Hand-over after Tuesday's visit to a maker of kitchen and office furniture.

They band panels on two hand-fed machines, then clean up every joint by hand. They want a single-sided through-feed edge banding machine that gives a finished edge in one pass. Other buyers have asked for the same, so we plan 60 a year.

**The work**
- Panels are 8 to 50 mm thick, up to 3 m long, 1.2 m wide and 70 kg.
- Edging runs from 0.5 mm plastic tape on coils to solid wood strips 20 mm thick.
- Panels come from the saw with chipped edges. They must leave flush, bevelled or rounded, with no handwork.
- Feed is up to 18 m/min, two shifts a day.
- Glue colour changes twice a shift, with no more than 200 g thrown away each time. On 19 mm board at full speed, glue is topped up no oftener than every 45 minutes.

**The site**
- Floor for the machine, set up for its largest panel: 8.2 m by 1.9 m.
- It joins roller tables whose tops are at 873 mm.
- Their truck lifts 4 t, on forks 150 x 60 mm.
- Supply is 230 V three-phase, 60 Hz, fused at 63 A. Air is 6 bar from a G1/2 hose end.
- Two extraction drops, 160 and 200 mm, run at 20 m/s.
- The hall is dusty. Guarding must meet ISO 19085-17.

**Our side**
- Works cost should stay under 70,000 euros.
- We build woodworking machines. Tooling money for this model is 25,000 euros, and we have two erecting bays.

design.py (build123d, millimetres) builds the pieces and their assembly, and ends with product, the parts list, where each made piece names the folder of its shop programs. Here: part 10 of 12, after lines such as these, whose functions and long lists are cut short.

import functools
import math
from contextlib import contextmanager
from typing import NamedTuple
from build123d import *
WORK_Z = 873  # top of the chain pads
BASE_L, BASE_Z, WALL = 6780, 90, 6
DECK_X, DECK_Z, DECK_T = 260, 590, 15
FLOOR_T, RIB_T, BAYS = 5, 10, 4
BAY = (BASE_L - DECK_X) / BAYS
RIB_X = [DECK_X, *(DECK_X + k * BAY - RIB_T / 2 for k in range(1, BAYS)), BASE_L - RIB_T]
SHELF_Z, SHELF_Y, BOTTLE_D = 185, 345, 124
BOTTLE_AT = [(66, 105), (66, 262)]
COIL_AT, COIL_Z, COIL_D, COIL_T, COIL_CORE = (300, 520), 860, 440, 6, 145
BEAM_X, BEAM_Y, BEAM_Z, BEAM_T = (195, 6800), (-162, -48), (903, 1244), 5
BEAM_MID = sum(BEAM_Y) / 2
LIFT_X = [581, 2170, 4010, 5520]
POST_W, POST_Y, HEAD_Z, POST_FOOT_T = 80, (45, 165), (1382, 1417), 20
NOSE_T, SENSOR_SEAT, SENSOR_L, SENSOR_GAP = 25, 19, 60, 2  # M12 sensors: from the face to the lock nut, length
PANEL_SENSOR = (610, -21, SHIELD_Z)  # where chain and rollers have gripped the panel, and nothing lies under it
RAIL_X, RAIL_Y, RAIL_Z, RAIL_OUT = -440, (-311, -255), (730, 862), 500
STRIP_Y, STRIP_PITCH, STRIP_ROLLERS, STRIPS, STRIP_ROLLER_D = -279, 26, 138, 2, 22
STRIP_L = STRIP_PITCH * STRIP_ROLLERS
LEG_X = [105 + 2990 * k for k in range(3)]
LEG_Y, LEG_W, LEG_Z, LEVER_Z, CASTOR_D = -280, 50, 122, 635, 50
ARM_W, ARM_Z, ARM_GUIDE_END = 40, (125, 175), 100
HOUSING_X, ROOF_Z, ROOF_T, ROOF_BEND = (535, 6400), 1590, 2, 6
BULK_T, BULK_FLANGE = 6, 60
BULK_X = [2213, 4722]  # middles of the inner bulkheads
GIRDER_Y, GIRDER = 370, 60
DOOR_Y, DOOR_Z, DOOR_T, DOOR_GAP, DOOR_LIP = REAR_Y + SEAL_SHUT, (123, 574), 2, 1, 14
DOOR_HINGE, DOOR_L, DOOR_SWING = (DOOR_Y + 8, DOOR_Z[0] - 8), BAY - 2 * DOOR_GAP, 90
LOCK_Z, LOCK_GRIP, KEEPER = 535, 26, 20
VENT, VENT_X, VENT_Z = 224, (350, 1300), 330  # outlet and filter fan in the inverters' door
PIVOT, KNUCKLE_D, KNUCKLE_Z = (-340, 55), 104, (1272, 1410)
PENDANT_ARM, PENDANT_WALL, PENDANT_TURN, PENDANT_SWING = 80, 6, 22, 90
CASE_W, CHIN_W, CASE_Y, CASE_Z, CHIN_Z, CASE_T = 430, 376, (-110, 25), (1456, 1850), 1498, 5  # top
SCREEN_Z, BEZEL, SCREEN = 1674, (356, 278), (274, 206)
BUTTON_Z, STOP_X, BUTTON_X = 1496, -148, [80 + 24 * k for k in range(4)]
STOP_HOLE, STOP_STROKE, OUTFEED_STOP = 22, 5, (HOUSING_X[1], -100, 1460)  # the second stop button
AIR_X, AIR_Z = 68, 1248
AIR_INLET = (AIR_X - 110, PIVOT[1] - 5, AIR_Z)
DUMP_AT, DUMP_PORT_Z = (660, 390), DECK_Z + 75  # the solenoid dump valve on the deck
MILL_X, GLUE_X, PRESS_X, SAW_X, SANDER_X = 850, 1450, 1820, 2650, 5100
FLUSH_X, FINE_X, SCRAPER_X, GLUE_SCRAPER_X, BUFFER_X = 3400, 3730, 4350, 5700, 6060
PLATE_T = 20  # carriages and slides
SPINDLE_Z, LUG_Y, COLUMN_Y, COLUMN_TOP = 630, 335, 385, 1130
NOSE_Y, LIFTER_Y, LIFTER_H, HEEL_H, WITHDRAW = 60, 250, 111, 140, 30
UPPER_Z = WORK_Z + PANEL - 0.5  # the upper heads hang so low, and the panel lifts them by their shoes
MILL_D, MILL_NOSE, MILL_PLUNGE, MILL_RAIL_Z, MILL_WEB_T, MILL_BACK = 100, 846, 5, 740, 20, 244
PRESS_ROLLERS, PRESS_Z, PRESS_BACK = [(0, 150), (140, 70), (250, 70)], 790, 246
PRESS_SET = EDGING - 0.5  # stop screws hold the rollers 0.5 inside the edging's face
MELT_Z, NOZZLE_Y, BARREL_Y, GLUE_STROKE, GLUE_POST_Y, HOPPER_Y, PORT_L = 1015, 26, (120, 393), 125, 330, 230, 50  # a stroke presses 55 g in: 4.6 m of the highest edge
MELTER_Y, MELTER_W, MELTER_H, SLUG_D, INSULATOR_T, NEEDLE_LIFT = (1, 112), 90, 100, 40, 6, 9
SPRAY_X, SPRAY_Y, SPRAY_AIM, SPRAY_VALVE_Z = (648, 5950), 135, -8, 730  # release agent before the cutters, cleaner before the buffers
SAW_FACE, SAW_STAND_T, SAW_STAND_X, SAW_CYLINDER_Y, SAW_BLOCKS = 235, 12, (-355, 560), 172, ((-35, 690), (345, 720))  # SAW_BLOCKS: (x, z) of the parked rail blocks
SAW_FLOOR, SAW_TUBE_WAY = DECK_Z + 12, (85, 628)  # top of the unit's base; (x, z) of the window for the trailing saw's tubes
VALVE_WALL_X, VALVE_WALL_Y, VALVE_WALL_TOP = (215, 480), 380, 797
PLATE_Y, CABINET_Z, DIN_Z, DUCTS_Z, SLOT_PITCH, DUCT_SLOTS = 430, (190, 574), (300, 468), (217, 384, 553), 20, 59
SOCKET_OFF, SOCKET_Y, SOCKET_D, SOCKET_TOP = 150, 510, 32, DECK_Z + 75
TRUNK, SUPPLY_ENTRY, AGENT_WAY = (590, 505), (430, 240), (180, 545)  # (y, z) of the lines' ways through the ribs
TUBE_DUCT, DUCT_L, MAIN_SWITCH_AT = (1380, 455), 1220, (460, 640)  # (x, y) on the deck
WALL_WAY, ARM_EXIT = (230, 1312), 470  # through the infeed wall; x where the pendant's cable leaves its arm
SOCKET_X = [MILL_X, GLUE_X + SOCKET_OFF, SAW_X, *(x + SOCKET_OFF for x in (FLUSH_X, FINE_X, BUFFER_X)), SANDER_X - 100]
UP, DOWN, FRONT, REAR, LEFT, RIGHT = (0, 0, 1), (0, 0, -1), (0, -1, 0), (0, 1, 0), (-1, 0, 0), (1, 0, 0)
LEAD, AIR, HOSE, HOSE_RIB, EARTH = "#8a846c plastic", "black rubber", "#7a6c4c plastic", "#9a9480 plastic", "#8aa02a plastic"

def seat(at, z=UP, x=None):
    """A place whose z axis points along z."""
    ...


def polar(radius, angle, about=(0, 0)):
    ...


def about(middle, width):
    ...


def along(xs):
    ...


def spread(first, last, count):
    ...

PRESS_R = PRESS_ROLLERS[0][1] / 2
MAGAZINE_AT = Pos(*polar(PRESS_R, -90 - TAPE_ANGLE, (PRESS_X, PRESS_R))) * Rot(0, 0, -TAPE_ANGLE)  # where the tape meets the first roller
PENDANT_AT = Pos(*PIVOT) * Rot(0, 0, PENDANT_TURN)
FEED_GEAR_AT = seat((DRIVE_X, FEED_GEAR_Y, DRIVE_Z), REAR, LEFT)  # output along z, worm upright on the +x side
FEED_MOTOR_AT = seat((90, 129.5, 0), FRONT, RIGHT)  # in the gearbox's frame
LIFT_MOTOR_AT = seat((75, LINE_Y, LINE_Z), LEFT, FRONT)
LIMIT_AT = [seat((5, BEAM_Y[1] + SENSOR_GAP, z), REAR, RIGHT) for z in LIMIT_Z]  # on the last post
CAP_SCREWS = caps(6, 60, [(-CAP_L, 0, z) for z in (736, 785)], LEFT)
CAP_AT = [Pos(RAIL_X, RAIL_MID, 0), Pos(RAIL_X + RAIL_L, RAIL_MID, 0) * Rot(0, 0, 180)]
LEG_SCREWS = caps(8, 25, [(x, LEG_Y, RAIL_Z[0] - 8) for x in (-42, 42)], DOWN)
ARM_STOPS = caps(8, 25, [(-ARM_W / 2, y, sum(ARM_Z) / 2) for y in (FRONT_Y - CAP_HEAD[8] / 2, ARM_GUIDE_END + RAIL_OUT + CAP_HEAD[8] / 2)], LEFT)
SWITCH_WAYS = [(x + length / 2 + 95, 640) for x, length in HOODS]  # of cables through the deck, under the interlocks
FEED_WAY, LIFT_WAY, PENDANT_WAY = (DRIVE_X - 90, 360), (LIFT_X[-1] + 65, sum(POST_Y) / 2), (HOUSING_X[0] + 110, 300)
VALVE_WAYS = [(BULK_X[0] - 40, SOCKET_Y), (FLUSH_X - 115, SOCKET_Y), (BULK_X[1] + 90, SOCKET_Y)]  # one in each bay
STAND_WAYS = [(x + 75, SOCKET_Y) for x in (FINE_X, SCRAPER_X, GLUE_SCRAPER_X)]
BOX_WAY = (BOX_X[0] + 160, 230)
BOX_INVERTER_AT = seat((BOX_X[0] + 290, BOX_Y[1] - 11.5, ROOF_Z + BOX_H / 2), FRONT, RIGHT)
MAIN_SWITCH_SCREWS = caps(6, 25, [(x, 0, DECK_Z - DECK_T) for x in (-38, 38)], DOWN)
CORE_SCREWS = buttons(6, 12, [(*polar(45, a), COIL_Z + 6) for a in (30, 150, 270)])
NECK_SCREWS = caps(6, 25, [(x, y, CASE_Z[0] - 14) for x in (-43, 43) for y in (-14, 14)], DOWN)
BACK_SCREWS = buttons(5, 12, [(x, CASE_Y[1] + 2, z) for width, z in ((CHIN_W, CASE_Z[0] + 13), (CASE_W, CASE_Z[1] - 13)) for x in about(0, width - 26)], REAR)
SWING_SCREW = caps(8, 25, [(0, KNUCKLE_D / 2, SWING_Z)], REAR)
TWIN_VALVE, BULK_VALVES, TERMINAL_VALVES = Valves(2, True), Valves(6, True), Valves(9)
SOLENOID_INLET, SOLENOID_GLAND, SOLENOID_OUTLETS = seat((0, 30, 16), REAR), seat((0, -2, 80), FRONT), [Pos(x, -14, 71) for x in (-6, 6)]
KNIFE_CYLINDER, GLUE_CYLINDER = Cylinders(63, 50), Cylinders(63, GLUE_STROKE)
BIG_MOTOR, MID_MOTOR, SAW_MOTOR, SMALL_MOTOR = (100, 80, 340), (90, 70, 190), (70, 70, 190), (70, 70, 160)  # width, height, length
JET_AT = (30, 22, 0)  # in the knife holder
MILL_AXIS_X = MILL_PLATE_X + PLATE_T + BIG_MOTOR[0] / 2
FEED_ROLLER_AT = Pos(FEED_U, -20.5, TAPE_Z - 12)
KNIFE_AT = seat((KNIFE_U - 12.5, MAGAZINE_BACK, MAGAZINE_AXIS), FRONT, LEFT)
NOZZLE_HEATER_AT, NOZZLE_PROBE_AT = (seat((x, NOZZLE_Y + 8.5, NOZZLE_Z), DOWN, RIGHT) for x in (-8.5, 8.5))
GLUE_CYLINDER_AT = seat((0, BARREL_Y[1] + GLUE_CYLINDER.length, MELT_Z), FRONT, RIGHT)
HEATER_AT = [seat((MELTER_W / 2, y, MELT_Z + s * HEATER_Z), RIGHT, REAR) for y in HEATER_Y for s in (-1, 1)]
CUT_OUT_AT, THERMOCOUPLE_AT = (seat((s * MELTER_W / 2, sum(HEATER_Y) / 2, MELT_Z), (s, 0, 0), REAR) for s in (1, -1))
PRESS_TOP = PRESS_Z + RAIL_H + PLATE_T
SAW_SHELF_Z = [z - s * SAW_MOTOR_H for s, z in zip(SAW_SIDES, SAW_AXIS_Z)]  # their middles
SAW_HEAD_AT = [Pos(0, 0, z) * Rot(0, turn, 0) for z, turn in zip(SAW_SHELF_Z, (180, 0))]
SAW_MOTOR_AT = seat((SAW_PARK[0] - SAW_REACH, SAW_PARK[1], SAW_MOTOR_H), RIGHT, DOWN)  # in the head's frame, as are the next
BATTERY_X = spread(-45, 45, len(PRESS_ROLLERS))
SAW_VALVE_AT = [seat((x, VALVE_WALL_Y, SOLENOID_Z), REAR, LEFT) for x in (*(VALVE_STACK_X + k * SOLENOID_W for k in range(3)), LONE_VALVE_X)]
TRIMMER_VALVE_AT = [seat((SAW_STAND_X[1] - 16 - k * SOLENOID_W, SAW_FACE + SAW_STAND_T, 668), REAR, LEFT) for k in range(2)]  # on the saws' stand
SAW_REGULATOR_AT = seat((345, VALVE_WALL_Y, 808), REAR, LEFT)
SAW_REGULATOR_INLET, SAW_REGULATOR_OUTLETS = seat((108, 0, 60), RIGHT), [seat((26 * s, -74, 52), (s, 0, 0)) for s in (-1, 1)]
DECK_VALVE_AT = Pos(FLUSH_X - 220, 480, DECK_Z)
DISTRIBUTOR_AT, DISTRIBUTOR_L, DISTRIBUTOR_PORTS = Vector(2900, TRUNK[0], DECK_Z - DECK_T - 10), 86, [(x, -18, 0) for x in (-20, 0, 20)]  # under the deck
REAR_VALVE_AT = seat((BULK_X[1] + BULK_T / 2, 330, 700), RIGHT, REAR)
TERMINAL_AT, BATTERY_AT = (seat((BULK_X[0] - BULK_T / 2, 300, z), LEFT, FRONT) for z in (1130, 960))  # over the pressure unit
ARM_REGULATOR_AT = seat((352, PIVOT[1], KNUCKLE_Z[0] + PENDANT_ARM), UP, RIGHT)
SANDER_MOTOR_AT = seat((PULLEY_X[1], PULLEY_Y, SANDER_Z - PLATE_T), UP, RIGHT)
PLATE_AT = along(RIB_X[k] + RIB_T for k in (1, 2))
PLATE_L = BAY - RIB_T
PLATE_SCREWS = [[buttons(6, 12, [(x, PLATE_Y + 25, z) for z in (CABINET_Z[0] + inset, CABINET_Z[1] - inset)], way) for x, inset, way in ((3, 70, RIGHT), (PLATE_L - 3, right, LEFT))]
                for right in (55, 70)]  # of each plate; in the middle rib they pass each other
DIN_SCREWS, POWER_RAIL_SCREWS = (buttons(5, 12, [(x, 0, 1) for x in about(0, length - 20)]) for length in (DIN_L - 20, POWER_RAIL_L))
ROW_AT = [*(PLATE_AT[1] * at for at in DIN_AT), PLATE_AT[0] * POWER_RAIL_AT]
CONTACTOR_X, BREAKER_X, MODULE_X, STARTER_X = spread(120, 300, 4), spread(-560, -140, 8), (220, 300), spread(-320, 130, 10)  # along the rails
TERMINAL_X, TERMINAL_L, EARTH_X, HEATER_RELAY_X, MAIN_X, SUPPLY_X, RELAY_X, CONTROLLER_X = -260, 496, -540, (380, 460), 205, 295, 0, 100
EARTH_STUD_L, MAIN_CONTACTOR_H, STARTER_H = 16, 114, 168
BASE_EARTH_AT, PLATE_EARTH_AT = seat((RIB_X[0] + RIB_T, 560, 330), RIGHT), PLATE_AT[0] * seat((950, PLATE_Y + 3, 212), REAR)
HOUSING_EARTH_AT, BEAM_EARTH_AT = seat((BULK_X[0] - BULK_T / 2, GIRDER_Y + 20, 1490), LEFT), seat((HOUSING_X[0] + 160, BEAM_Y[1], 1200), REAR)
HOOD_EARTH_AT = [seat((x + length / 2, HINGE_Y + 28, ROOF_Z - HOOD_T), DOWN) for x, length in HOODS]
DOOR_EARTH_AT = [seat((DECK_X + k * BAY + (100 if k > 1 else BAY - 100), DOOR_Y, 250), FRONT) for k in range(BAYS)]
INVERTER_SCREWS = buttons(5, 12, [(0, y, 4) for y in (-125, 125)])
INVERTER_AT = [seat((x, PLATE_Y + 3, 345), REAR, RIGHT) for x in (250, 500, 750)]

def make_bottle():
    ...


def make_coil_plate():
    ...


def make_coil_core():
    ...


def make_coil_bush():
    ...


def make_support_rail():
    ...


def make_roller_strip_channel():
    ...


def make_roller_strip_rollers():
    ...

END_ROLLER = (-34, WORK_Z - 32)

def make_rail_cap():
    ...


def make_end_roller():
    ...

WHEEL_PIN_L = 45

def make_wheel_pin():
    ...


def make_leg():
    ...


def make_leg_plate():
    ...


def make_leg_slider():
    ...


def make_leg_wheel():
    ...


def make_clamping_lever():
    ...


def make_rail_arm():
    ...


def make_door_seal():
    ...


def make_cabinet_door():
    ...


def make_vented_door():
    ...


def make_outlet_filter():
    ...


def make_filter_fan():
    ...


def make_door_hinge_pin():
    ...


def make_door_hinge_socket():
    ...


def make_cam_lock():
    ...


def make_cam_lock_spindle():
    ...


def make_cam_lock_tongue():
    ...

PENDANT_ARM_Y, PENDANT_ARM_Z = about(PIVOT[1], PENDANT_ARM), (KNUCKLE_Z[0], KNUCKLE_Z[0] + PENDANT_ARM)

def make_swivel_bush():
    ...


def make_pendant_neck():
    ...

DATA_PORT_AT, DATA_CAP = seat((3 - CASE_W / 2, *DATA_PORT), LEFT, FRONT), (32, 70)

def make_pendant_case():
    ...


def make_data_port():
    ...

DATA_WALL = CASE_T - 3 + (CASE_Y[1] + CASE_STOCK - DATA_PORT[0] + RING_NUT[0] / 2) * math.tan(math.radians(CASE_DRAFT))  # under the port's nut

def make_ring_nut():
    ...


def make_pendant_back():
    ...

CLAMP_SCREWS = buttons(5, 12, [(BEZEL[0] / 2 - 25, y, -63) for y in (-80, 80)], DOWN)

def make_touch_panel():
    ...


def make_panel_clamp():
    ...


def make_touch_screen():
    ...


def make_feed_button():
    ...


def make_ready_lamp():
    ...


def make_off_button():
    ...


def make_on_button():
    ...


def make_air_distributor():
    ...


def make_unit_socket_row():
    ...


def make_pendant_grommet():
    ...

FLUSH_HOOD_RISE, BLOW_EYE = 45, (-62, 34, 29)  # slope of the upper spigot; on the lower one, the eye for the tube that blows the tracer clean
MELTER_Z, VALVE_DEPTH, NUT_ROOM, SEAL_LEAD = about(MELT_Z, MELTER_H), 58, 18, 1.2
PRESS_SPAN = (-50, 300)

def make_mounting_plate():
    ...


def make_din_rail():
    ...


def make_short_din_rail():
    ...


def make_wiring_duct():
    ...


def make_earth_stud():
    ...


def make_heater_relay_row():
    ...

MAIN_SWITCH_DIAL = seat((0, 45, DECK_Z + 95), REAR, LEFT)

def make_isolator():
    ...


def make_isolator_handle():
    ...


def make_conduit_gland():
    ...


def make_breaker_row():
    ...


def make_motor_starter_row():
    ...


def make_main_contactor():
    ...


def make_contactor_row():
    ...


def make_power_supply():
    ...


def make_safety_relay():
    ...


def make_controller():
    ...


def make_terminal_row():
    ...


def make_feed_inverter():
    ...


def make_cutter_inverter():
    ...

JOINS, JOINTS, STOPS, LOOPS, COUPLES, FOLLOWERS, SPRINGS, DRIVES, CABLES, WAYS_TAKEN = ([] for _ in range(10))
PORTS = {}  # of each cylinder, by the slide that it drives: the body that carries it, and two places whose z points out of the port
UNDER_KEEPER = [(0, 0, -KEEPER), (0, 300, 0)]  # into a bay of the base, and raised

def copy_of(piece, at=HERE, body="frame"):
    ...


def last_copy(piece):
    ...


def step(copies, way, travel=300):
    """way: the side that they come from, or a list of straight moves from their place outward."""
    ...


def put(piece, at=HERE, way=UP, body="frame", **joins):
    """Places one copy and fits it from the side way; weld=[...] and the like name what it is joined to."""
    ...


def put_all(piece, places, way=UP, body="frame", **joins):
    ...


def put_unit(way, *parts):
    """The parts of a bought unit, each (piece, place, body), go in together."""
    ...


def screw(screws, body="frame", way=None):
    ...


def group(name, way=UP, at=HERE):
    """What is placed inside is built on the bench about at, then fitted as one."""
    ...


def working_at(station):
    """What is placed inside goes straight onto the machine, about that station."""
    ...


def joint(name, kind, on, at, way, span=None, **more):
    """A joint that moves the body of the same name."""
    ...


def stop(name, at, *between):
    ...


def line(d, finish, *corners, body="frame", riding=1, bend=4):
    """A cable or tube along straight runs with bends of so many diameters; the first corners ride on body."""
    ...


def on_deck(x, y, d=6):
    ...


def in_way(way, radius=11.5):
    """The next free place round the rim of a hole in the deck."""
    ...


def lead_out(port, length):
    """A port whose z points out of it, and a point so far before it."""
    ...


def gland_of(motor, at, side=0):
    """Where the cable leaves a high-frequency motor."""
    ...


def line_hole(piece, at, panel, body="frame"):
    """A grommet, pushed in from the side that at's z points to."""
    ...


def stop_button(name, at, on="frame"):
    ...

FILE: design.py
def fit_cabinet():
    plates = []
    for at, patterns in zip(PLATE_AT, PLATE_SCREWS):
        plates.append(put(make_mounting_plate, at, UNDER_KEEPER))
        for screws in patterns:
            screw(screws.at(at))
    put(make_earth_stud, PLATE_EARTH_AT, REAR, weld=plates[:1])  # the second plate is earthed by the foot of the earth terminal
    for piece, at in zip((make_feed_inverter, make_cutter_inverter, make_cutter_inverter), INVERTER_AT):
        put(piece, PLATE_AT[0] * at, REAR)
        screw(INVERTER_SCREWS.at(PLATE_AT[0] * at))
    for z, way in zip(DUCTS_Z, (REAR, REAR, [(0, 100, 0), *UNDER_KEEPER])):
        put(make_wiring_duct, PLATE_AT[1] * seat((PLATE_L / 2, PLATE_Y + 3, z), REAR, RIGHT), way, glue=plates[1:])
    rows = [[(make_terminal_row, 0), (make_contactor_row, 0), (make_heater_relay_row, 0)],
            [(make_breaker_row, 0), (make_safety_relay, RELAY_X), (make_controller, CONTROLLER_X)],
            [(make_motor_starter_row, 0), (make_main_contactor, MAIN_X), (make_power_supply, SUPPLY_X)]]
    for at, row, (carrier, screws) in zip(ROW_AT, rows, [(make_din_rail, DIN_SCREWS)] * 2 + [(make_short_din_rail, POWER_RAIL_SCREWS)]):
        rail = put(carrier, at, REAR)
        screw(screws.at(at))
        for piece, x in row:
            put(piece, at * Pos(x, 0, 0), REAR, snap=[rail])
    put(make_air_distributor, Pos(DISTRIBUTOR_AT), [(0, 0, -40), (0, 300, 0)])
    step([copy_of(make_unit_socket_row, Pos(0, SOCKET_Y, DECK_Z))], UP, 30)
    step([copy_of(make_conduit_gland, seat((DECK_X, *SUPPLY_ENTRY), LEFT))], LEFT, 30)
    with working_at(Pos(*MAIN_SWITCH_AT)):
        switch = put_unit(REAR, (make_isolator,), (make_isolator_handle, MAIN_SWITCH_DIAL, "main switch"))
        screw(MAIN_SWITCH_SCREWS, way=[(0, 0, -60), (0, 300, 0)])
        joint("main switch", "hinge", "frame", MAIN_SWITCH_DIAL.position, REAR, (0, 90), holds_by=switch)


def fit_doors():
    for k in range(BAYS):
        name, lock, x = f"cabinet door {k + 1}", f"door lock {k + 1}", DECK_X + k * BAY + DOOR_GAP
        with group(name, [(0, 0, -14), (0, 300, 0)]):
            vented = RIB_X[k] + RIB_T == PLATE_AT[0].position.X
            leaf = put(make_vented_door if vented else make_cabinet_door, Pos(x, 0, 0), body=name)
            at = seat((x + DOOR_L / 2, *DOOR_HINGE), RIGHT, REAR)
            pin, socket = put_unit(REAR, (make_door_hinge_pin, at), (make_door_hinge_socket, at, name))
            JOINS.extend([[pin, "Sill-1", "weld"], [socket, leaf, "weld"]])  # both are welded before the base is painted
            put(make_earth_stud, DOOR_EARTH_AT[k], FRONT, name, weld=[leaf])
            for piece, vent_x in zip((make_outlet_filter, make_filter_fan), VENT_X if vented else ()):
                put(piece, seat((x + vent_x, DOOR_Y + DOOR_T, VENT_Z), REAR, LEFT), REAR, name, snap=[leaf])
            at = seat((x + DOOR_L / 2, DOOR_Y + DOOR_T, LOCK_Z), REAR, LEFT)
            case, drive_ = put_unit(REAR, (make_cam_lock, at, name), (make_cam_lock_spindle, at, lock))
            JOINS.append([case, leaf, "snap"])
            put(make_cam_lock_tongue, at, FRONT, lock, press=[drive_])  # it is screwed onto the spindle's square
        joint(name, "hinge", "frame", (x + DOOR_L / 2, *DOOR_HINGE), LEFT, (0, DOOR_SWING), holds_by="hand", after={lock: 90})
        joint(lock, "hinge", name, at.position, REAR, (0, 90), holds_by=[case, drive_])
        stop(name, 0, leaf, last_copy(make_door_seal))
        stop(name, DOOR_SWING, socket, pin)


def fit_support_rail():
    name = "support rail"
    with group(name, FRONT):  # its rollers and wheels turn and its legs are set for height, but they have no joints
        put(make_support_rail, body=name)
        for k in range(STRIPS):
            at = Pos(RAIL_X + k * STRIP_L, STRIP_Y, 0)
            put_unit(RIGHT, (make_roller_strip_channel, at, name), (make_roller_strip_rollers, at, name))
        for at, way in zip(CAP_AT, (LEFT, RIGHT)):
            cap = put(make_rail_cap, at, way, name)
            screw(CAP_SCREWS.at(at), name)
            put(make_end_roller, at * seat((END_ROLLER[0], 0, END_ROLLER[1]), REAR), UP, name)
            put(make_wheel_pin, at * seat((END_ROLLER[0], -WHEEL_PIN_L / 2, END_ROLLER[1]), REAR), FRONT, name, press=[cap])
        for k, at in enumerate(along(LEG_X)):
            with group(f"leg {k + 1}", DOWN):
                leg = put(make_leg, at, body=name)
                put(make_leg_plate, at, body=name, weld=[leg])
                put(make_rail_arm, at, REAR, name, weld=[leg])
                if k != 1:  # the outer arms carry the stops
                    inner, = screw(ARM_STOPS.only(0).at(at), name)
                slider = put(make_leg_slider, at, DOWN, name)
                put(make_clamping_lever, at * seat((0, LEG_Y - 19, LEVER_Z), FRONT, (1, 0, -0.35)), FRONT, name)
                put(make_leg_wheel, at * seat((0, LEG_Y, CASTOR_D / 2), RIGHT), DOWN, name)
                put(make_wheel_pin, at * seat((-WHEEL_PIN_L / 2, LEG_Y, CASTOR_D / 2), RIGHT), LEFT, name, press=[slider])
            screw(LEG_SCREWS.at(at), name)
    outer = screw(ARM_STOPS.only(1).at(*along(LEG_X[::2])), name)[-1]
    joint(name, "slide", "frame", (LEG_X[1], 0, sum(ARM_Z) / 2), FRONT, (0, RAIL_OUT), holds_by="hand")
    stop(name, 0, inner, "Arm guide-2")
    stop(name, RAIL_OUT, outer, "Arm guide-2")


def fit_infeed(shelf):
    put_all(make_bottle, [Pos(*p, SHELF_Z) for p in BOTTLE_AT], rests=[shelf])
    with group("coil table", at=Pos(*COIL_AT)):
        put(make_coil_plate, body="coil table")
        core = put(make_coil_core, body="coil table")
        screw(CORE_SCREWS, "coil table")
        put(make_coil_bush, way=DOWN, body="coil table", press=[core])
    joint("coil table", "hinge", "frame", (*COIL_AT, COIL_Z), UP, lifts_off=True)
    name, front = "pendant", CASE_Y[0]
    put(make_swivel_bush, Pos(*PIVOT), press=["Knuckle-1"])
    with group(name, at=PENDANT_AT):
        case = put(make_pendant_case, body=name)
        line_hole(make_pendant_grommet, seat((0, 0, CASE_Z[0]), DOWN), case, name)
        neck = put(make_pendant_neck, way=DOWN, body=name)
        screw(NECK_SCREWS, name)
        put(make_data_port, DATA_PORT_AT, LEFT, name)
        put(make_ring_nut, DATA_PORT_AT * Pos(0, 0, -DATA_WALL), [(40, 0, 0), (0, 200, 0)], name)
        at = seat((0, front, SCREEN_Z), FRONT, RIGHT)
        JOINS.append([*put_unit(FRONT, (make_touch_screen, at, name), (make_touch_panel, at, name)), "glue"])
        for turn in (0, 180):
            put(make_panel_clamp, at * Rot(0, 0, turn), REAR, name)
            screw(CLAMP_SCREWS.at(at * Rot(0, 0, turn)), name)
        stop_button("emergency stop", seat((STOP_X, front, BUTTON_Z), FRONT, RIGHT), name)
        for piece, x in zip((make_feed_button, make_ready_lamp, make_off_button, make_on_button), BUTTON_X):
            put(piece, seat((x, front, BUTTON_Z), FRONT, RIGHT), FRONT, name)
        put_all(make_ring_nut, [seat((x, front + CASE_T, BUTTON_Z), FRONT, RIGHT) for x in BUTTON_X], REAR, name)
        hub = (0, 0, CASE_Z[0] + 40)
        for x, depth in ((STOP_X, 45), *((x, 35) for x in BUTTON_X)):
            line(4, "grey plastic", (x, front + depth, BUTTON_Z), (x, 0, BUTTON_Z), hub, body=name, riding=4)
        line(6, "grey plastic", (0, front + 60, 1580), (0, 0, 1580), hub, body=name, riding=4)
        socket = (DATA_PORT_AT * Pos(0, 0, -14)).position
        line(4, "grey plastic", socket, socket + (14, 0, 0), (socket.X + 14, -20, socket.Z + 20), (-100, -20, socket.Z + 20), (-100, front + 60, socket.Z + 20), body=name, riding=6)
        put(make_pendant_back, way=REAR, body=name)
        screw(BACK_SCREWS, name)
    tip, = screw(SWING_SCREW.at(Pos(*PIVOT)))
    joint(name, "hinge", "frame", (*PIVOT, KNUCKLE_Z[1]), UP, (-PENDANT_SWING, PENDANT_SWING), holds_by="hand")
    for end in (-PENDANT_SWING, PENDANT_SWING):
        stop(name, end, neck, tip)


def pole(row, x, high):
    """On the top (high > 0) or bottom of the device at x on a rail of the cabinet."""
    return ROW_AT[row].position + (x, 25, high / 2)


def lay_supply():
    (y, z), mouth, (switch_x, switch_y) = SUPPLY_ENTRY, (-262, -170, 700), MAIN_SWITCH_AT
    line(44, "#55595a plastic", (DECK_X - 14, y, z), (-40, y, z), (-130, 450, 360), (-200, 640, 900), (-235, 480, 1190), (-250, 200, 1075), (-260, -60, 900), mouth)
    for finish, *hanging in (("#e8e4d4 plastic", (-300, -200, 375), (-350, -240, 225)),
                             ("#b02030 plastic", (-290, -200, 590), (-370, -250, 315), (-440, -290, 105), (-445, -330, 15)),
                             ("black plastic", (-300, -200, 525), (-390, -260, 365), (-400, -290, 235), (-350, -335, 20)),
                             ("#1d6a4a plastic", (-290, -190, 420), (-375, -240, 155), (-395, -290, 75))):
        line(16, finish, mouth, *hanging, bend=10)
    # To the main switch, and on along the trunk to the main contactor
    line(24, "black rubber", (DECK_X - 14, y, z), (switch_x - 13, y, z), (switch_x - 13, switch_y, z + 100), (switch_x - 13, switch_y, DECK_Z))
    main = pole(2, MAIN_X, MAIN_CONTACTOR_H) + (0, 52, 0)
    line(24, "black rubber", (switch_x + 13, switch_y, DECK_Z), (switch_x + 13, switch_y, TRUNK[1] - 40), (switch_x + 250, *TRUNK), (main.X, *TRUNK), main + (0, 0, 35), main)

def lay_earth_wires():
    """From the supply's earth to the earth terminal, and from there to each stud."""
    earth, lane, (switch_x, switch_y) = pole(0, EARTH_X, 56), (TRUNK[0], TRUNK[1] - 17), MAIN_SWITCH_AT

    def lug(stud, out=25):
        return lead_out(stud * Pos(0, 0, EARTH_STUD_L), out)

    def to_terminal(d, *start, body="frame"):
        x, _, _ = start[-1]
        line(d, EARTH, *start, (x, *lane), (earth.X, *lane), (earth.X, TRUNK[0], earth.Z + 14), (earth.X, earth.Y, earth.Z + 14), earth, body=body, riding=2)

    (tip, _), supply = lug(BASE_EARTH_AT), Vector(switch_x, switch_y - 20, DECK_Z)
    to_terminal(8, supply, (supply.X, supply.Y, TRUNK[1] - 57), (supply.X + 250, *lane))
    line(8, EARTH, tip, (supply.X, tip.Y, tip.Z), (supply.X, supply.Y, tip.Z + 60), supply)
    to_terminal(8, *lug(PLATE_EARTH_AT, 125))
    for k, at in enumerate(DOOR_EARTH_AT):  # a loop gives the slack
        tip, out = lug(at)
        to_terminal(4, tip, out, out + (0, -15, -40), out + (0, -40, 0), body=f"cabinet door {k + 1}")
    x, y = in_way(PENDANT_WAY)
    to_terminal(4, *lug(BEAM_EARTH_AT), (x + 30, 120, 1100), (x, y, 1200), (x, y, lane[1]), body="beam")
    (tip, out), (x, y), wall, behind = lug(HOUSING_EARTH_AT, 40), in_way(VALVE_WAYS[0]), BULK_X[0] - BULK_T / 2 - 3, GIRDER_Y + GIRDER + 3
    to_terminal(5, tip, out, (out.X, 420, out.Z - 40), (wall, 420, out.Z - 120), (wall, 420, 860), (x, y, DECK_Z + 160), (x, y, lane[1]))
    for k, at in enumerate(HOOD_EARTH_AT):  # along the back of the roof girder
        start, under = lug(at, 60)
        x, z = start.X + math.copysign(120, tip.X - start.X), ROOF_Z - GIRDER + 12
        line(4, EARTH, start, under, (x, behind, under.Z), (x, behind, z), (out.X, behind, z), (out.X, behind, out.Z), out, tip, body=f"hood {k + 1}")


def lay_field_cables():
    """From each socket, motor and sensor along the trunk under the deck, down the cabinet's nearer side and over its floor to the terminals."""
    terminals = [pole(0, x, -56) for x in spread(*about(TERMINAL_X, TERMINAL_L - 30), len(SOCKET_X) + 23)]

    def to_cabinet(d, *start, body="frame"):
        end, lane = terminals.pop(0), polar(27 + 10 * (len(terminals) % 2), 13 * len(terminals), TRUNK)
        x, y, _ = start[-1]
        under, low = DECK_Z - 20 - 4 * d, end.Z - 16
        middle, above = pole(0, 0, 0).X, lane[1] - TRUNK[1]
        drop, floor = middle + math.copysign(PLATE_L / 2 - 105 - above, x - middle), (lane[0], BASE_Z + FLOOR_T + 24 + 0.4 * above)
        line(d, "grey plastic", *start, (x, y, under), (x, lane[0], under), (x + max(-50, min(50, (drop - x) / 2)), *lane), (drop, *lane), (drop, *floor), (end.X, *floor),
             (end.X, lane[0], low), (end.X, end.Y, low), end, body=body)

    for x in SOCKET_X:
        to_cabinet(10, (x, SOCKET_Y, DECK_Z - 20))
    for way in SWITCH_WAYS:
        to_cabinet(6, (*way, DECK_Z))
    box = (FEED_GEAR_AT * FEED_MOTOR_AT * Pos(0, 150, -100)).position
    to_cabinet(10, box, (box.X, FEED_WAY[1], box.Z), (*FEED_WAY, 800))
    box = (Pos(LIFT_X[-1], 0, 0) * LIFT_MOTOR_AT * Pos(0, 85, -117)).position
    post, (x, y) = LIFT_X[-1] + POST_W / 2 + 5, LIFT_WAY
    to_cabinet(8, box, box + (40, 0, 0), (box.X + 40, y, box.Z), (post, y, HEAD_Z[0]), (post, y, DECK_Z + 120), (x, y, DECK_Z + 50))
    for side, at in zip((-7, 7), LIMIT_AT):  # these three are tied down the last post
        tail, out = lead_out(Pos(LIFT_X[-1], 0, 0) * at * Pos(0, 0, SENSOR_L), 18)
        to_cabinet(4, tail, out, (post, out.Y, out.Z), (post, y + side, out.Z), (post, y + side, DECK_Z + 120), (x, y + side, DECK_Z + 50))
    saw = Pos(SAW_X, 0, 0)
    for valves, at, way in ((TERMINAL_VALVES, TERMINAL_AT, 0), (BULK_VALVES, REAR_VALVE_AT, 2), (TWIN_VALVE, DECK_VALVE_AT, 1)):
        (gland, out), (x, y) = lead_out(at * valves.gland, 45 if valves is TWIN_VALVE else 18), in_way(VALVE_WAYS[way])
        aside = [[(out.X, 465, out.Z), (out.X, 465, DECK_Z + 250)], [], [(out.X, y, out.Z)]][way]
        to_cabinet(7, gland, out, *aside, (x, y, DECK_Z + 55))
    for k, at in enumerate(TRIMMER_VALVE_AT):
        gland, out = lead_out(saw * at * SOLENOID_GLAND, 55)
        to_cabinet(5, gland, out, on_deck(VALVE_WAYS[1][0] - 40 - 8 * k, 410 + 8 * k, 5), (*in_way(VALVE_WAYS[1]), DECK_Z + 55), body="saw cross slide")
    for x in SPRAY_X:
        to_cabinet(5, (x, SPRAY_Y + 15, SPRAY_VALVE_Z + 20), (*in_way((x, SPRAY_Y + 40), 6), SPRAY_VALVE_Z + 20))
    arm, (y, z) = (PIVOT[1], sum(PENDANT_ARM_Z) / 2), WALL_WAY
    to_cabinet(12, (*PIVOT, CASE_Z[0] + 40), (PIVOT[0], *arm), (ARM_EXIT, *arm), (ARM_EXIT, y, z + 5), (PENDANT_WAY[0], y, z + 5), (PENDANT_WAY[0], PENDANT_WAY[1] + 5, z - 100))
    for side, *start in ((-1, (BEAM_X[0] - 30, -55, 1130), (BEAM_X[0] - 30, 20, 1130), (300, 130, 1130)), (1, (BEAM_X[0] + 80, BEAM_MID + 26, BEAM_Z[1] + 10), (BEAM_X[0] + 80, -20, BEAM_Z[1] + 10), (330, -10, 1180), (330, 130, 1180))):
        to_cabinet(6, *start, (ARM_EXIT - 40, y + 13 * side, z), (PENDANT_WAY[0] + 10 * side, y + 13 * side, z), (PENDANT_WAY[0] + 10 * side, PENDANT_WAY[1], z - 100), body="beam")
    (tail, out), (x, y) = lead_out(Pos(*PANEL_SENSOR) * Pos(0, 0, SENSOR_L), 170), in_way(PENDANT_WAY)  # a loop gives the slack
    to_cabinet(4, tail, out, (x, 20, out.Z), (x, 120, 1060), (x, y, 1160), body="beam")
    coil, out = lead_out(Pos(*DUMP_AT, DUMP_PORT_Z + 78), 35)
    to_cabinet(5, coil, out, (*in_way(PENDANT_WAY), out.Z))
    inverter_foot = (BOX_INVERTER_AT * Pos(-30, -92, 110)).position
    for side in (-1, 1):  # to the sander's inverter, and back to its socket's terminals
        x, y, wall, edge = BOX_WAY[0] + 4 * side, BOX_WAY[1], BULK_X[1] + BULK_T / 2 + 4, 420 + 4 * side
        to_cabinet(7, inverter_foot + (10 * side, 0, 0), inverter_foot + (10 * side, 0, -40), (x, y, ROOF_Z + 45), (x, y, 1500), (wall, edge, 1490), (wall, edge, 830), (*in_way(VALVE_WAYS[2]), DECK_Z + 80))
    tail, wall, y = Vector(OUTFEED_STOP) - (45, 0, 0), HOUSING_X[1] - BULK_T - 3, SOCKET_Y + 55  # the outfeed's stop button: down its wall, and along the deck
    to_cabinet(5, tail, tail - (30, 0, 0), (tail.X - 30, 0, tail.Z), (wall, 100, tail.Z), (wall, 400, tail.Z), (wall, 400, DECK_Z + 90), on_deck(wall - 100, 400, 5), on_deck(wall - 100, y, 5),
               on_deck(STAND_WAYS[2][0] + 90, y, 5), (*in_way(STAND_WAYS[2]), DECK_Z + 45))
    fan = Vector(DECK_X + BAY + DOOR_GAP + VENT_X[1], DOOR_Y + DOOR_T - 111, VENT_Z)
    to_cabinet(5, fan, fan - (0, 20, 0), fan + (150, -20, -60), fan + (150, -20, 120), body="cabinet door 2")


def lay_cabinet_wires():
    """Through the slots of the wiring ducts, and along the trunk to the inverters' bay."""
    lanes = [polar(radius, a, TRUNK) for radius, pitch in ((19, 24), (10, 45)) for a in range(0, 360, pitch)]

    def wire(a, b, duct, finish="black plastic"):
        line(5, finish, a, (a.X, a.Y, DUCTS_Z[duct]), (b.X, b.Y, DUCTS_Z[duct]), b)

    def across(d, a, b, finish="black plastic"):
        """Each end is a point, and how far over (or under) it the wire turns out toward the trunk."""
        lane = lanes.pop()
        near, far = ([p, p + (0, 0, rise), (p.X, TRUNK[0] - 15, p.Z + rise), (p.X, *lane)] for p, rise in (a, b))
        line(d, finish, *near, *far[::-1])

    def beside(d, a, b, z, finish="black plastic"):
        line(d, finish, a, (a.X, a.Y, z), (b.X, b.Y, z), b)

    lift_up, lift_down, buffers, heaters = CONTACTOR_X
    feeds, loads = ([pole(1, x, s * (85 if k < 5 else 102)) for k, x in enumerate(BREAKER_X)] for s in (1, -1))
    first_cutters, second_cutters, to_feed, to_sander, to_heaters, to_lift, to_buffers, to_control = loads
    across(8, (pole(2, MAIN_X, -MAIN_CONTACTOR_H), -60), (feeds[0], 18))
    for a, b in zip(feeds, feeds[1:-1]):
        wire(a + (SLOT_PITCH, 0, 0), b, 2)
    across(5, (pole(2, MAIN_X - SLOT_PITCH, MAIN_CONTACTOR_H), 40), (to_control, -10))  # the 24 V supply is fed ahead of the main contactor
    across(5, (feeds[-1], 10), (pole(2, SUPPLY_X - SLOT_PITCH, 125), 40))
    across(5, (pole(2, SUPPLY_X, 125), 40), (pole(1, RELAY_X, 99), 12), "blue plastic")
    across(5, (pole(1, RELAY_X, -99), -12), (pole(2, MAIN_X + SLOT_PITCH, MAIN_CONTACTOR_H), 40), "blue plastic")
    wire(to_sander, pole(0, TERMINAL_X, 56), 1)
    for x in (CONTROLLER_X, *MODULE_X):
        wire(pole(1, RELAY_X, 99), pole(1, x, 99), 2, "blue plastic")
    for k, x in enumerate((RELAY_X, CONTROLLER_X, *MODULE_X)):
        wire(pole(1, x, -99), pole(0, TERMINAL_X + 140 + SLOT_PITCH * k, 56), 1, "blue plastic")
    switches = ((lift_up, 85), (lift_down, 85), (buffers, 85), *((x, 100) for x in HEATER_RELAY_X))
    for x, high in (*switches, (heaters, 85)):
        wire(pole(1, MODULE_X[1], -99), pole(0, x + SLOT_PITCH, high), 1, "blue plastic")
    for breaker, x in ((to_lift, lift_up), (to_lift, lift_down), (to_buffers, buffers), (to_heaters, heaters)):
        wire(breaker, pole(0, x, 85), 1)
    for x in HEATER_RELAY_X:
        wire(pole(0, heaters, -85), pole(0, x - SLOT_PITCH, -100), 0)
    for k, (x, high) in enumerate(switches):
        wire(pole(0, x, -high), pole(0, TERMINAL_X + 140 + SLOT_PITCH * k, -56), 0)

    # Each inverter feeds its motors' starters, and each starter its own terminals.
    for k, (at, high, breaker, starters) in enumerate(zip(INVERTER_AT, (184, 232, 232), (to_feed, first_cutters, second_cutters), (STARTER_X[:2], STARTER_X[2:6], STARTER_X[6:]))):
        into, out = ((PLATE_AT[0] * at).position + (side * 30, 110, high / 2) for side in (-1, 1))
        across(8, (breaker, -18), (into, 35))
        beside(8, out, pole(2, starters[0], STARTER_H), 500 + 10 * k)
        for a, b in zip(starters, starters[1:]):
            beside(5, pole(2, a + 12, STARTER_H), pole(2, b - 12, STARTER_H), pole(2, a, STARTER_H).Z + 25)
        if k == 0:  # the feed motor hangs on its inverter directly
            across(8, (out + (SLOT_PITCH, 0, 0), 35), (pole(0, TERMINAL_X - 220, 56), 25))
    for k, x in enumerate(STARTER_X):
        across(6, (pole(2, x, -STARTER_H), -35), (pole(0, TERMINAL_X - 200 + SLOT_PITCH * k, 56), 25))
    coils = [pole(2, x + 15, -STARTER_H) for x in STARTER_X]
    across(7, (pole(1, MODULE_X[0] + SLOT_PITCH, -99), -12), (coils[-1], -45), "blue plastic")
    for a, b in zip(coils, coils[1:]):
        beside(3, a - (0, 12, 0), b - (0, 12, 0), a.Z - 20, "blue plastic")


SAW_LANE = 415


def saw_loop(k, number):
    """From a port or the reed switch of a saw's cylinder in a slack loop, round the stand's end or through its window, to the lane on the deck behind it."""
    (port, out), y, z = lead_out(PORTS[f"saw slide {k + 1}"][1][number], (24, 16)[k]), SAW_CYLINDER_Y + 7 * number, DECK_Z + 3.5 + 5 * (number // 2)
    if k:
        x, low, turn, behind = SAW_X + SAW_TUBE_WAY[0] + 8 * (number - 1), SAW_TUBE_WAY[1], max(out.X, SAW_X + 470), y + 28
        slack = (turn, y, out.Z - 15), (turn, behind, low - 12), (x, behind, low), (x, VALVE_WALL_Y, low)
    else:
        x = SAW_X + SAW_STAND_X[0] - 17 + 6.5 * (number % 2)
        slack = (SAW_X - 215, y, 700), (SAW_X - 195, y, 620), (x, y, 620), (x, y + 70, z)
    return port, out, *slack, (x, SAW_LANE + 7 * number + 21 * k, z)


def under_deck(down, up, angle):
    """From a hole in the deck along the trunk's rim to another."""
    (y, z), under, step_ = polar(49, angle, TRUNK), DECK_Z - 38, math.copysign(40, up[0] - down[0])
    return (*down, under), (down[0], y, under), (down[0] + step_, y, z), (up[0] - step_, y, z), (up[0], y, under), (*up, under)


def lay_unit_leads():
    """From motors, heaters and reed switches to the deck's sockets."""
    def to_socket(d, finish, x, *start, **riding):
        _, _, z = start[-1]
        line(d, finish, *start, (x, SOCKET_Y, max(z, SOCKET_TOP + 60)), (x, SOCKET_Y, SOCKET_TOP), **riding)

    def down_the_post(x, z, k):
        """Along the glue barrel, and tied down its post."""
        side, y = math.copysign(1, x - GLUE_X), GLUE_POST_Y - 14 + 4.5 * k
        return (x, BARREL_Y[0] + 20, z), (GLUE_X + side * 52, HOPPER_Y - 40, z - 45), (GLUE_X + side * 52, y, z - 45), (GLUE_X + side * 52, y, MELT_Z - 70), (GLUE_X + side * 38, y, MELT_Z - 110), (GLUE_X + side * 38, y, 720 - 4 * k), (GLUE_X + side * 38, 400, 720 - 4 * k)

    glue_socket, sander_socket = SOCKET_X[1], SOCKET_X[-1]
    for k, s in enumerate((-1, 1)):
        gland = gland_of(BIG_MOTOR, seat((MILL_X + s * MILL_AXIS_X, MILL_D / 2, MILL_NOSE), UP, (-s, 0, 0)))
        line(10, LEAD, gland, gland - (0, 0, 70), (gland.X, SOCKET_Y, gland.Z - 70), (MILL_X, SOCKET_Y, gland.Z - 70), (MILL_X, SOCKET_Y, DECK_Z - 20), body=f"mill slide {k + 1}")
        gland = gland_of(SAW_MOTOR, Pos(SAW_X, 0, 0) * SAW_HEAD_AT[k] * SAW_MOTOR_AT, 1)
        climb = [gland + (0, 25, 0), (SAW_X - 20, gland.Y + 25, gland.Z), (SAW_X - 20, gland.Y + 25, SAW_SHELF_Z[0] + 60)]  # the hanging motor's lead, round the shelf's inner edge
        riding = [gland + (0, 50, 0), (SAW_X + 25, gland.Y + 70, gland.Z - 50), (SAW_X - 10, gland.Y + 100, gland.Z + 40)] if k else climb
        to_socket(8, LEAD, SAW_X + s * 4, gland, *riding, (SAW_X + s * 30, 260, 1060), (SAW_X + s * 8, SOCKET_Y - 60, 1000), body=f"saw tilt {k + 1}", riding=1 + len(riding), bend=10)
    for k, at in enumerate(SAW_VALVE_AT):
        (gland, out), y = lead_out(Pos(SAW_X, 0, 0) * at * SOLENOID_GLAND, 24), SOCKET_Y - 8 + 5.5 * k
        to_socket(5, "grey plastic", SAW_X + 3 * k - 4, gland, out, on_deck(gland.X - 22, y, 5), on_deck(SAW_X + 70, y, 5), body="saw cross slide", riding=2)
    tail = (MAGAZINE_AT * FEED_ROLLER_AT * Pos(0, 0, -185)).position
    to_socket(8, LEAD, glue_socket, tail, tail - (0, 0, 50), (glue_socket, 300, tail.Z - 50), (glue_socket, 420, 730))
    tail = Vector(PRESS_X, PRESS_SET + PRESS_R, PRESS_TOP - PLATE_T - 185)
    to_socket(8, LEAD, glue_socket, tail, tail - (0, 0, 30), (glue_socket + 30, 130, tail.Z - 30), (glue_socket + 30, 420, 740), body="pressure slide 1")
    box = (Pos(SANDER_X, 0, 0) * SANDER_MOTOR_AT * Pos(0, 134, -100)).position
    to_socket(10, LEAD, sander_socket, box, (box.X, 420, box.Z), body="sander stroke")
    for k, (at, long) in enumerate((*((at, 8) for at in HEATER_AT), (CUT_OUT_AT, 12), (THERMOCOUPLE_AT, 12), (NOZZLE_HEATER_AT, 6), (NOZZLE_PROBE_AT, 12))):
        head, out = ((Pos(GLUE_X, 0, 0) * at * Pos(0, 0, z)).position for z in (long, 18 + k % 2 * 5))
        x, z = out.X if k < 6 else GLUE_X - MELTER_W / 2 - 6 * (k - 4), MELTER_Z[1] + 14 + 4 * (k % 5)
        to_socket(4, "#d8d0b8 fabric", glue_socket + 2 * k - 7, head, out, (x, out.Y, out.Z), (x, out.Y, z), *down_the_post(x, z, k), body="glue float", riding=6)
    glue_at = Pos(GLUE_X, 0, 0) * GLUE_CYLINDER_AT
    for k, at in enumerate((glue_at * GLUE_CYLINDER.reed_at(0), glue_at * GLUE_CYLINDER.reed_at(GLUE_STROKE), MAGAZINE_AT * KNIFE_AT * KNIFE_CYLINDER.reed_at(0))):
        switch, out = lead_out(at * seat((5, 0, 0), RIGHT), 6)
        to_socket(3, "grey plastic", glue_socket - 10 + 3 * k, switch, out, *([(out.X + 18, out.Y, 900)] if k < 2 else [out + (0, 0, 55), (glue_socket, 330, out.Z + 55)]), body="glue float" if k < 2 else "frame")
    for k, s in enumerate((-1, 1)):
        to_socket(3, "grey plastic", SAW_X + 9 * s, *saw_loop(k, 2), on_deck(SAW_X + 50 * s, SAW_LANE + 14 + 30 * k), body=f"saw slide {k + 1}", riding=3)


def lay_air_main():
    """The shop's hose, the filter's drain, and inside, the main under the deck with its branches."""
    inlet, (wall_y, wall_z), saw, lane = Vector(AIR_INLET), WALL_WAY, Pos(SAW_X, 0, 0), polar(49, 90, TRUNK)
    line(20, AIR, inlet, inlet - (70, 0, 0), (-170, 55, 1120), (-147, 150, 900), (-140, 260, 450), (-160, 420, 10), (-160, 700, 10), bend=6)
    line(8, AIR, (AIR_X, PIVOT[1] - 10, 1085), (AIR_X + 10, 50, 1010), (AIR_X + 110, 55, 1010), (AIR_X + 150, 55, 1100), (AIR_X + 150, 55, 1222), bend=10)

    def rise(port, way):
        """Up through the deck to a port."""
        end, out = lead_out(port, 25)
        return (*way, lane[1]), (*way, max(out.Z, DECK_Z + 40)), out, end

    def branch(number, port, way):
        """From an outlet of the distributor along the deck's underside."""
        start = DISTRIBUTOR_AT + DISTRIBUTOR_PORTS[number]
        y = start.Y - 44 + 10 * number
        return start, (start.X, y, start.Z), (way[0] + math.copysign(70, start.X - way[0]), y, start.Z), *rise(port, way)

    x, y = PENDANT_WAY[0], PENDANT_WAY[1] - 7
    into, onward = (lead_out(seat((DUMP_AT[0], DUMP_AT[1] + 45 * s, DUMP_PORT_Z), (0, s, 0)), 80) for s in (1, -1))
    before, after = ([DISTRIBUTOR_AT + (s * DISTRIBUTOR_L / 2, 0, 0), DISTRIBUTOR_AT + (s * 90, 0, 0), (DISTRIBUTOR_AT.X + s * 170, *lane)] for s in (-1, 1))
    line(12, AIR, (AIR_X + 172, 50, AIR_Z), (ARM_EXIT - 80, 50, AIR_Z), (ARM_EXIT - 80, wall_y, wall_z - 11), (x, wall_y, wall_z - 11), (x, y, wall_z - 110), (x, y, 820), (x, into[1].Y, 820), *into[::-1])
    line(12, AIR, onward[0], (x, y, DUMP_PORT_Z), (x, y, lane[1]), (x, *lane), *before[::-1])
    line(8, AIR, *after, (VALVE_WAYS[2][0], *lane), *rise(REAR_VALVE_AT * BULK_VALVES.inlet(1), VALVE_WAYS[2]))
    *below, _, out, end = branch(0, TERMINAL_AT * TERMINAL_VALVES.inlet(-1), VALVE_WAYS[0])
    line(8, AIR, *below, (*VALVE_WAYS[0], DECK_Z + 100), (out.X, out.Y, DECK_Z + 250), out, end)
    line(8, AIR, *branch(1, DECK_VALVE_AT * TWIN_VALVE.inlet(1), VALVE_WAYS[1]))
    start, (end, out) = lead_out(DECK_VALVE_AT * TWIN_VALVE.inlet(-1), 20), lead_out(saw * SAW_REGULATOR_AT * SAW_REGULATOR_INLET, 50)
    line(8, AIR, end, out, (out.X, 470, 660), on_deck(out.X + 70, 532, 8), on_deck(start[1].X, 532, 8), *start[::-1], body="saw cross slide", riding=2, bend=10)
    lone, stack = (lead_out(saw * SAW_VALVE_AT[k] * SOLENOID_INLET, rise_by)[::-1] for k, rise_by in ((-1, 76), (0, 40)))
    left, right = (lead_out(saw * SAW_REGULATOR_AT * outlet, 35) for outlet in SAW_REGULATOR_OUTLETS)
    line(8, AIR, *left, *lone, body="saw cross slide", riding=6)
    line(8, AIR, *right, (right[1].X, stack[0].Y, stack[0].Z), *stack, body="saw cross slide", riding=6)
    feed = saw * TRIMMER_VALVE_AT[0] * SOLENOID_INLET
    end, out = lead_out(feed, 45)
    *below, rising, _, _ = branch(2, feed, in_way(VALVE_WAYS[1], 9))
    line(8, AIR, end, out, out + (50, 20, 0), (rising[0], 420, DECK_Z + 70), (*rising[:2], DECK_Z + 70), *below[::-1], body="saw cross slide", riding=2, bend=3)

    # The regulator on the pendant's arm gives the sprays their air, from the service unit's rear port.
    into, onward = ((ARM_REGULATOR_AT * Pos(21 * s, 0, 19)).position for s in (-1, 1))
    line(6, AIR, (AIR_X + 150, PIVOT[1] + 20, AIR_Z), (AIR_X + 150, 120, AIR_Z), (into.X - 20, 120, AIR_Z), into + (-20, 65, 0), into - (20, 0, 0), into)
    first, second = (Vector(x, SPRAY_Y + 15, SPRAY_VALVE_Z) for x in SPRAY_X)
    x = first.X - 22
    line(6, AIR, onward, onward + (20, 0, 0), (onward.X + 20, wall_y, onward.Z), (onward.X + 20, wall_y, wall_z + 15), (x, wall_y, wall_z + 15), (x, wall_y, first.Z), (x, SPRAY_Y, first.Z), (first.X - 15, SPRAY_Y, first.Z))
    down, up = (in_way((x, SPRAY_Y + 40), 6) for x in SPRAY_X)
    line(6, AIR, first, (*down, first.Z), *under_deck(down, up, 170), (*up, second.Z), second)


def lay_air_tubes():
    def tube_from(name, *corners):
        on = PORTS[name][0]
        line(6, AIR, *corners, body=on, riding=3, bend=4 if on == "frame" else 10)

    def leave(name, k, aside):
        """From the cylinder's port k, and aside to where the way back is free."""
        port, out = lead_out(PORTS[name][1][k], 20 + 8 * k)
        return port, out, out + Vector(aside) + Vector(7 * k, 0, 0)

    def reach(at, valves, number, k):
        return lead_out(at * Pos(*valves.outlets(number)[k]), 24 + 8 * k)[::-1]

    # Glue bay: through the duct on the deck. Each pressure roller's force is set on its own regulator.
    (duct_x, duct_y), last, lane = TUBE_DUCT, DUCT_SLOTS // 2, 0
    slides = {"mill slide 1": (-20, 0, 35), "mill slide 2": (20, 0, 35), "glue piston": (60, 0, 0), "pinch": (-5, 0, 12), "glue valve": (110, 0, 0), "guillotine": (5, 0, 25),
              **{f"pressure slide {k + 1}": (10, 0, 10) for k in range(len(PRESS_ROLLERS))}}
    for number, (name, aside) in enumerate(slides.items()):
        for k in range(2):
            (port, out, side), (near, outlet) = leave(name, k, aside), reach(TERMINAL_AT, TERMINAL_VALVES, number, k)
            if name.startswith("pressure") and k == 0:
                into, onward = (lead_out(BATTERY_AT * seat((BATTERY_X[number - len(slides)], 38 * s, 19), (0, s, 0)), 30) for s in (-1, 1))
                line(6, AIR, outlet, near, (near.X, into[1].Y, into[1].Z), *into[::-1])
                tube_from(name, port, out, (out.X, onward[1].Y, onward[1].Z), *onward[::-1])
                continue
            slot, end = duct_x + SLOT_PITCH * max(-last, min(last, round((side.X - duct_x) / SLOT_PITCH))), PRESS_X + PRESS_SPAN[1] + 10 + 7 * (lane % 4)
            y, z, lane = duct_y + 6.5 * (lane % 4) - 7, DECK_Z + 42 - 8 * (lane // 4), lane + 1
            tube_from(name, port, out, side, (side.X, duct_y - 42, side.Z), (slot, duct_y - 42, z), (slot, y, z), (end, y, z), (end, y, near.Z - 60), (near.X - 30, y, near.Z), near - (30, 0, 0), outlet)

    # Saws: each side of a cylinder has a valve of its own, so that the slide can run free with the panel.
    saw = Pos(SAW_X, 0, 0)
    for number, at in enumerate(SAW_VALVE_AT):
        side, k = divmod(number, 2)
        (outlet, near), loop = lead_out(saw * at * SOLENOID_OUTLETS[1], 24 + 6.5 * number), saw_loop(side, k)
        tube_from(f"saw slide {side + 1}", *loop, on_deck(SAW_X + 170 - 7 * number, loop[-1][1]), on_deck(SAW_X + 210 - 7 * number, near.Y), on_deck(near.X - 25, near.Y), near, outlet)

    # Stands: back between counter and column, then on the deck or under it.
    def lifter(unit, k):
        port, out, side = leave(f"{unit} lower", k, (0, 45, 20 - 35 * k))
        x, z = port.X + 7 * k, side.Z
        return port, out, side, (x, LUG_Y + 5, z), (x, 455 + 7 * k, z)

    def dive(stand_way, valve_way, angle, near):
        down, up = in_way(stand_way), in_way(valve_way)
        return (*down, DECK_Z + 50), *under_deck(down, up, angle), (*up, max(near.Z, DECK_Z + 50))

    for k in range(2):
        start, (near, outlet) = lifter("flush trimmer", k), lead_out(saw * TRIMMER_VALVE_AT[1] * SOLENOID_OUTLETS[k], 60 + 8 * k)[::-1]
        x, y, _ = start[-1]
        tube_from("flush trimmer lower", *start, on_deck(x, y), on_deck(FLUSH_X - 130, y), (FLUSH_X - 150, near.Y + 40, near.Z), near, outlet)
    rows = (("fine trimmer", DECK_VALVE_AT, TWIN_VALVE, 1, 0, 1), ("profile scraper", DECK_VALVE_AT, TWIN_VALVE, 0, 1, 1), ("glue scraper", REAR_VALVE_AT, BULK_VALVES, 2, 2, 2), ("buffer", REAR_VALVE_AT, BULK_VALVES, 3, 2, 2))
    for unit, at, valves, number, stand_way, valve_way in rows:
        for k in range(2):
            start, (near, outlet) = lifter(unit, k), reach(at, valves, number, k)
            x, y, _ = start[-1]
            lying = [on_deck(x, y), on_deck(STAND_WAYS[stand_way][0] + 70, y)] * (unit == "buffer")
            tube_from(f"{unit} lower", *start, *lying, *dive(STAND_WAYS[stand_way], VALVE_WAYS[valve_way], 112 + 16 * (number % 2) + 8 * k, near), near, outlet)
    for number, (name, aside) in enumerate({"sander stroke": (-120, 0, 0), "sanding pad": (-3, 0, 6)}.items()):
        for k in range(2):
            (port, out, side), (near, outlet), y = leave(name, k, aside), reach(REAR_VALVE_AT, BULK_VALVES, number, k), 360 + 14 * number + 7 * k
            tube_from(name, port, out, side, (side.X, y, side.Z), on_deck(side.X - 30, y), on_deck(near.X + 40, y), near + (20, 0, 0), outlet)

    # Air jets keep the flush trimmer's tracer and the glue scraper's knives clean.
    eye = (seat((FLUSH_X, NOSE_Y, WORK_Z - BIG_MOTOR[1] / 2), FRONT, RIGHT) * Pos(*BLOW_EYE) * Pos(0, 0, 12)).position
    line(6, AIR, eye, (eye.X, 150, eye.Z), (eye.X - 8, 210, 750), (eye.X - 20, 400, 690), (eye.X - 45, 420, 625), *lead_out(saw * TRIMMER_VALVE_AT[0] * SOLENOID_OUTLETS[0], 45)[::-1], body="flush trimmer lower", riding=2, bend=10)
    for k, (name, z) in enumerate((("lower", WORK_Z - BIG_MOTOR[1] / 2), ("upper", UPPER_Z + BIG_MOTOR[1] / 2))):
        (near, outlet), jet, x = reach(REAR_VALVE_AT, BULK_VALVES, 4 + k, 0), Vector(GLUE_SCRAPER_X + 10, JET_AT[1], z), GLUE_SCRAPER_X + 205 + 7 * k
        line(6, AIR, jet, jet + (68, 0, 0), (jet.X + 68, 60, z), (jet.X + 68, 200, z), (x, 200, z), (x, 200, 660), (x, 455, 660),
             *dive(STAND_WAYS[2], VALVE_WAYS[2], 144 + 8 * k, near), near, outlet, body=f"glue scraper {name}", riding=4)
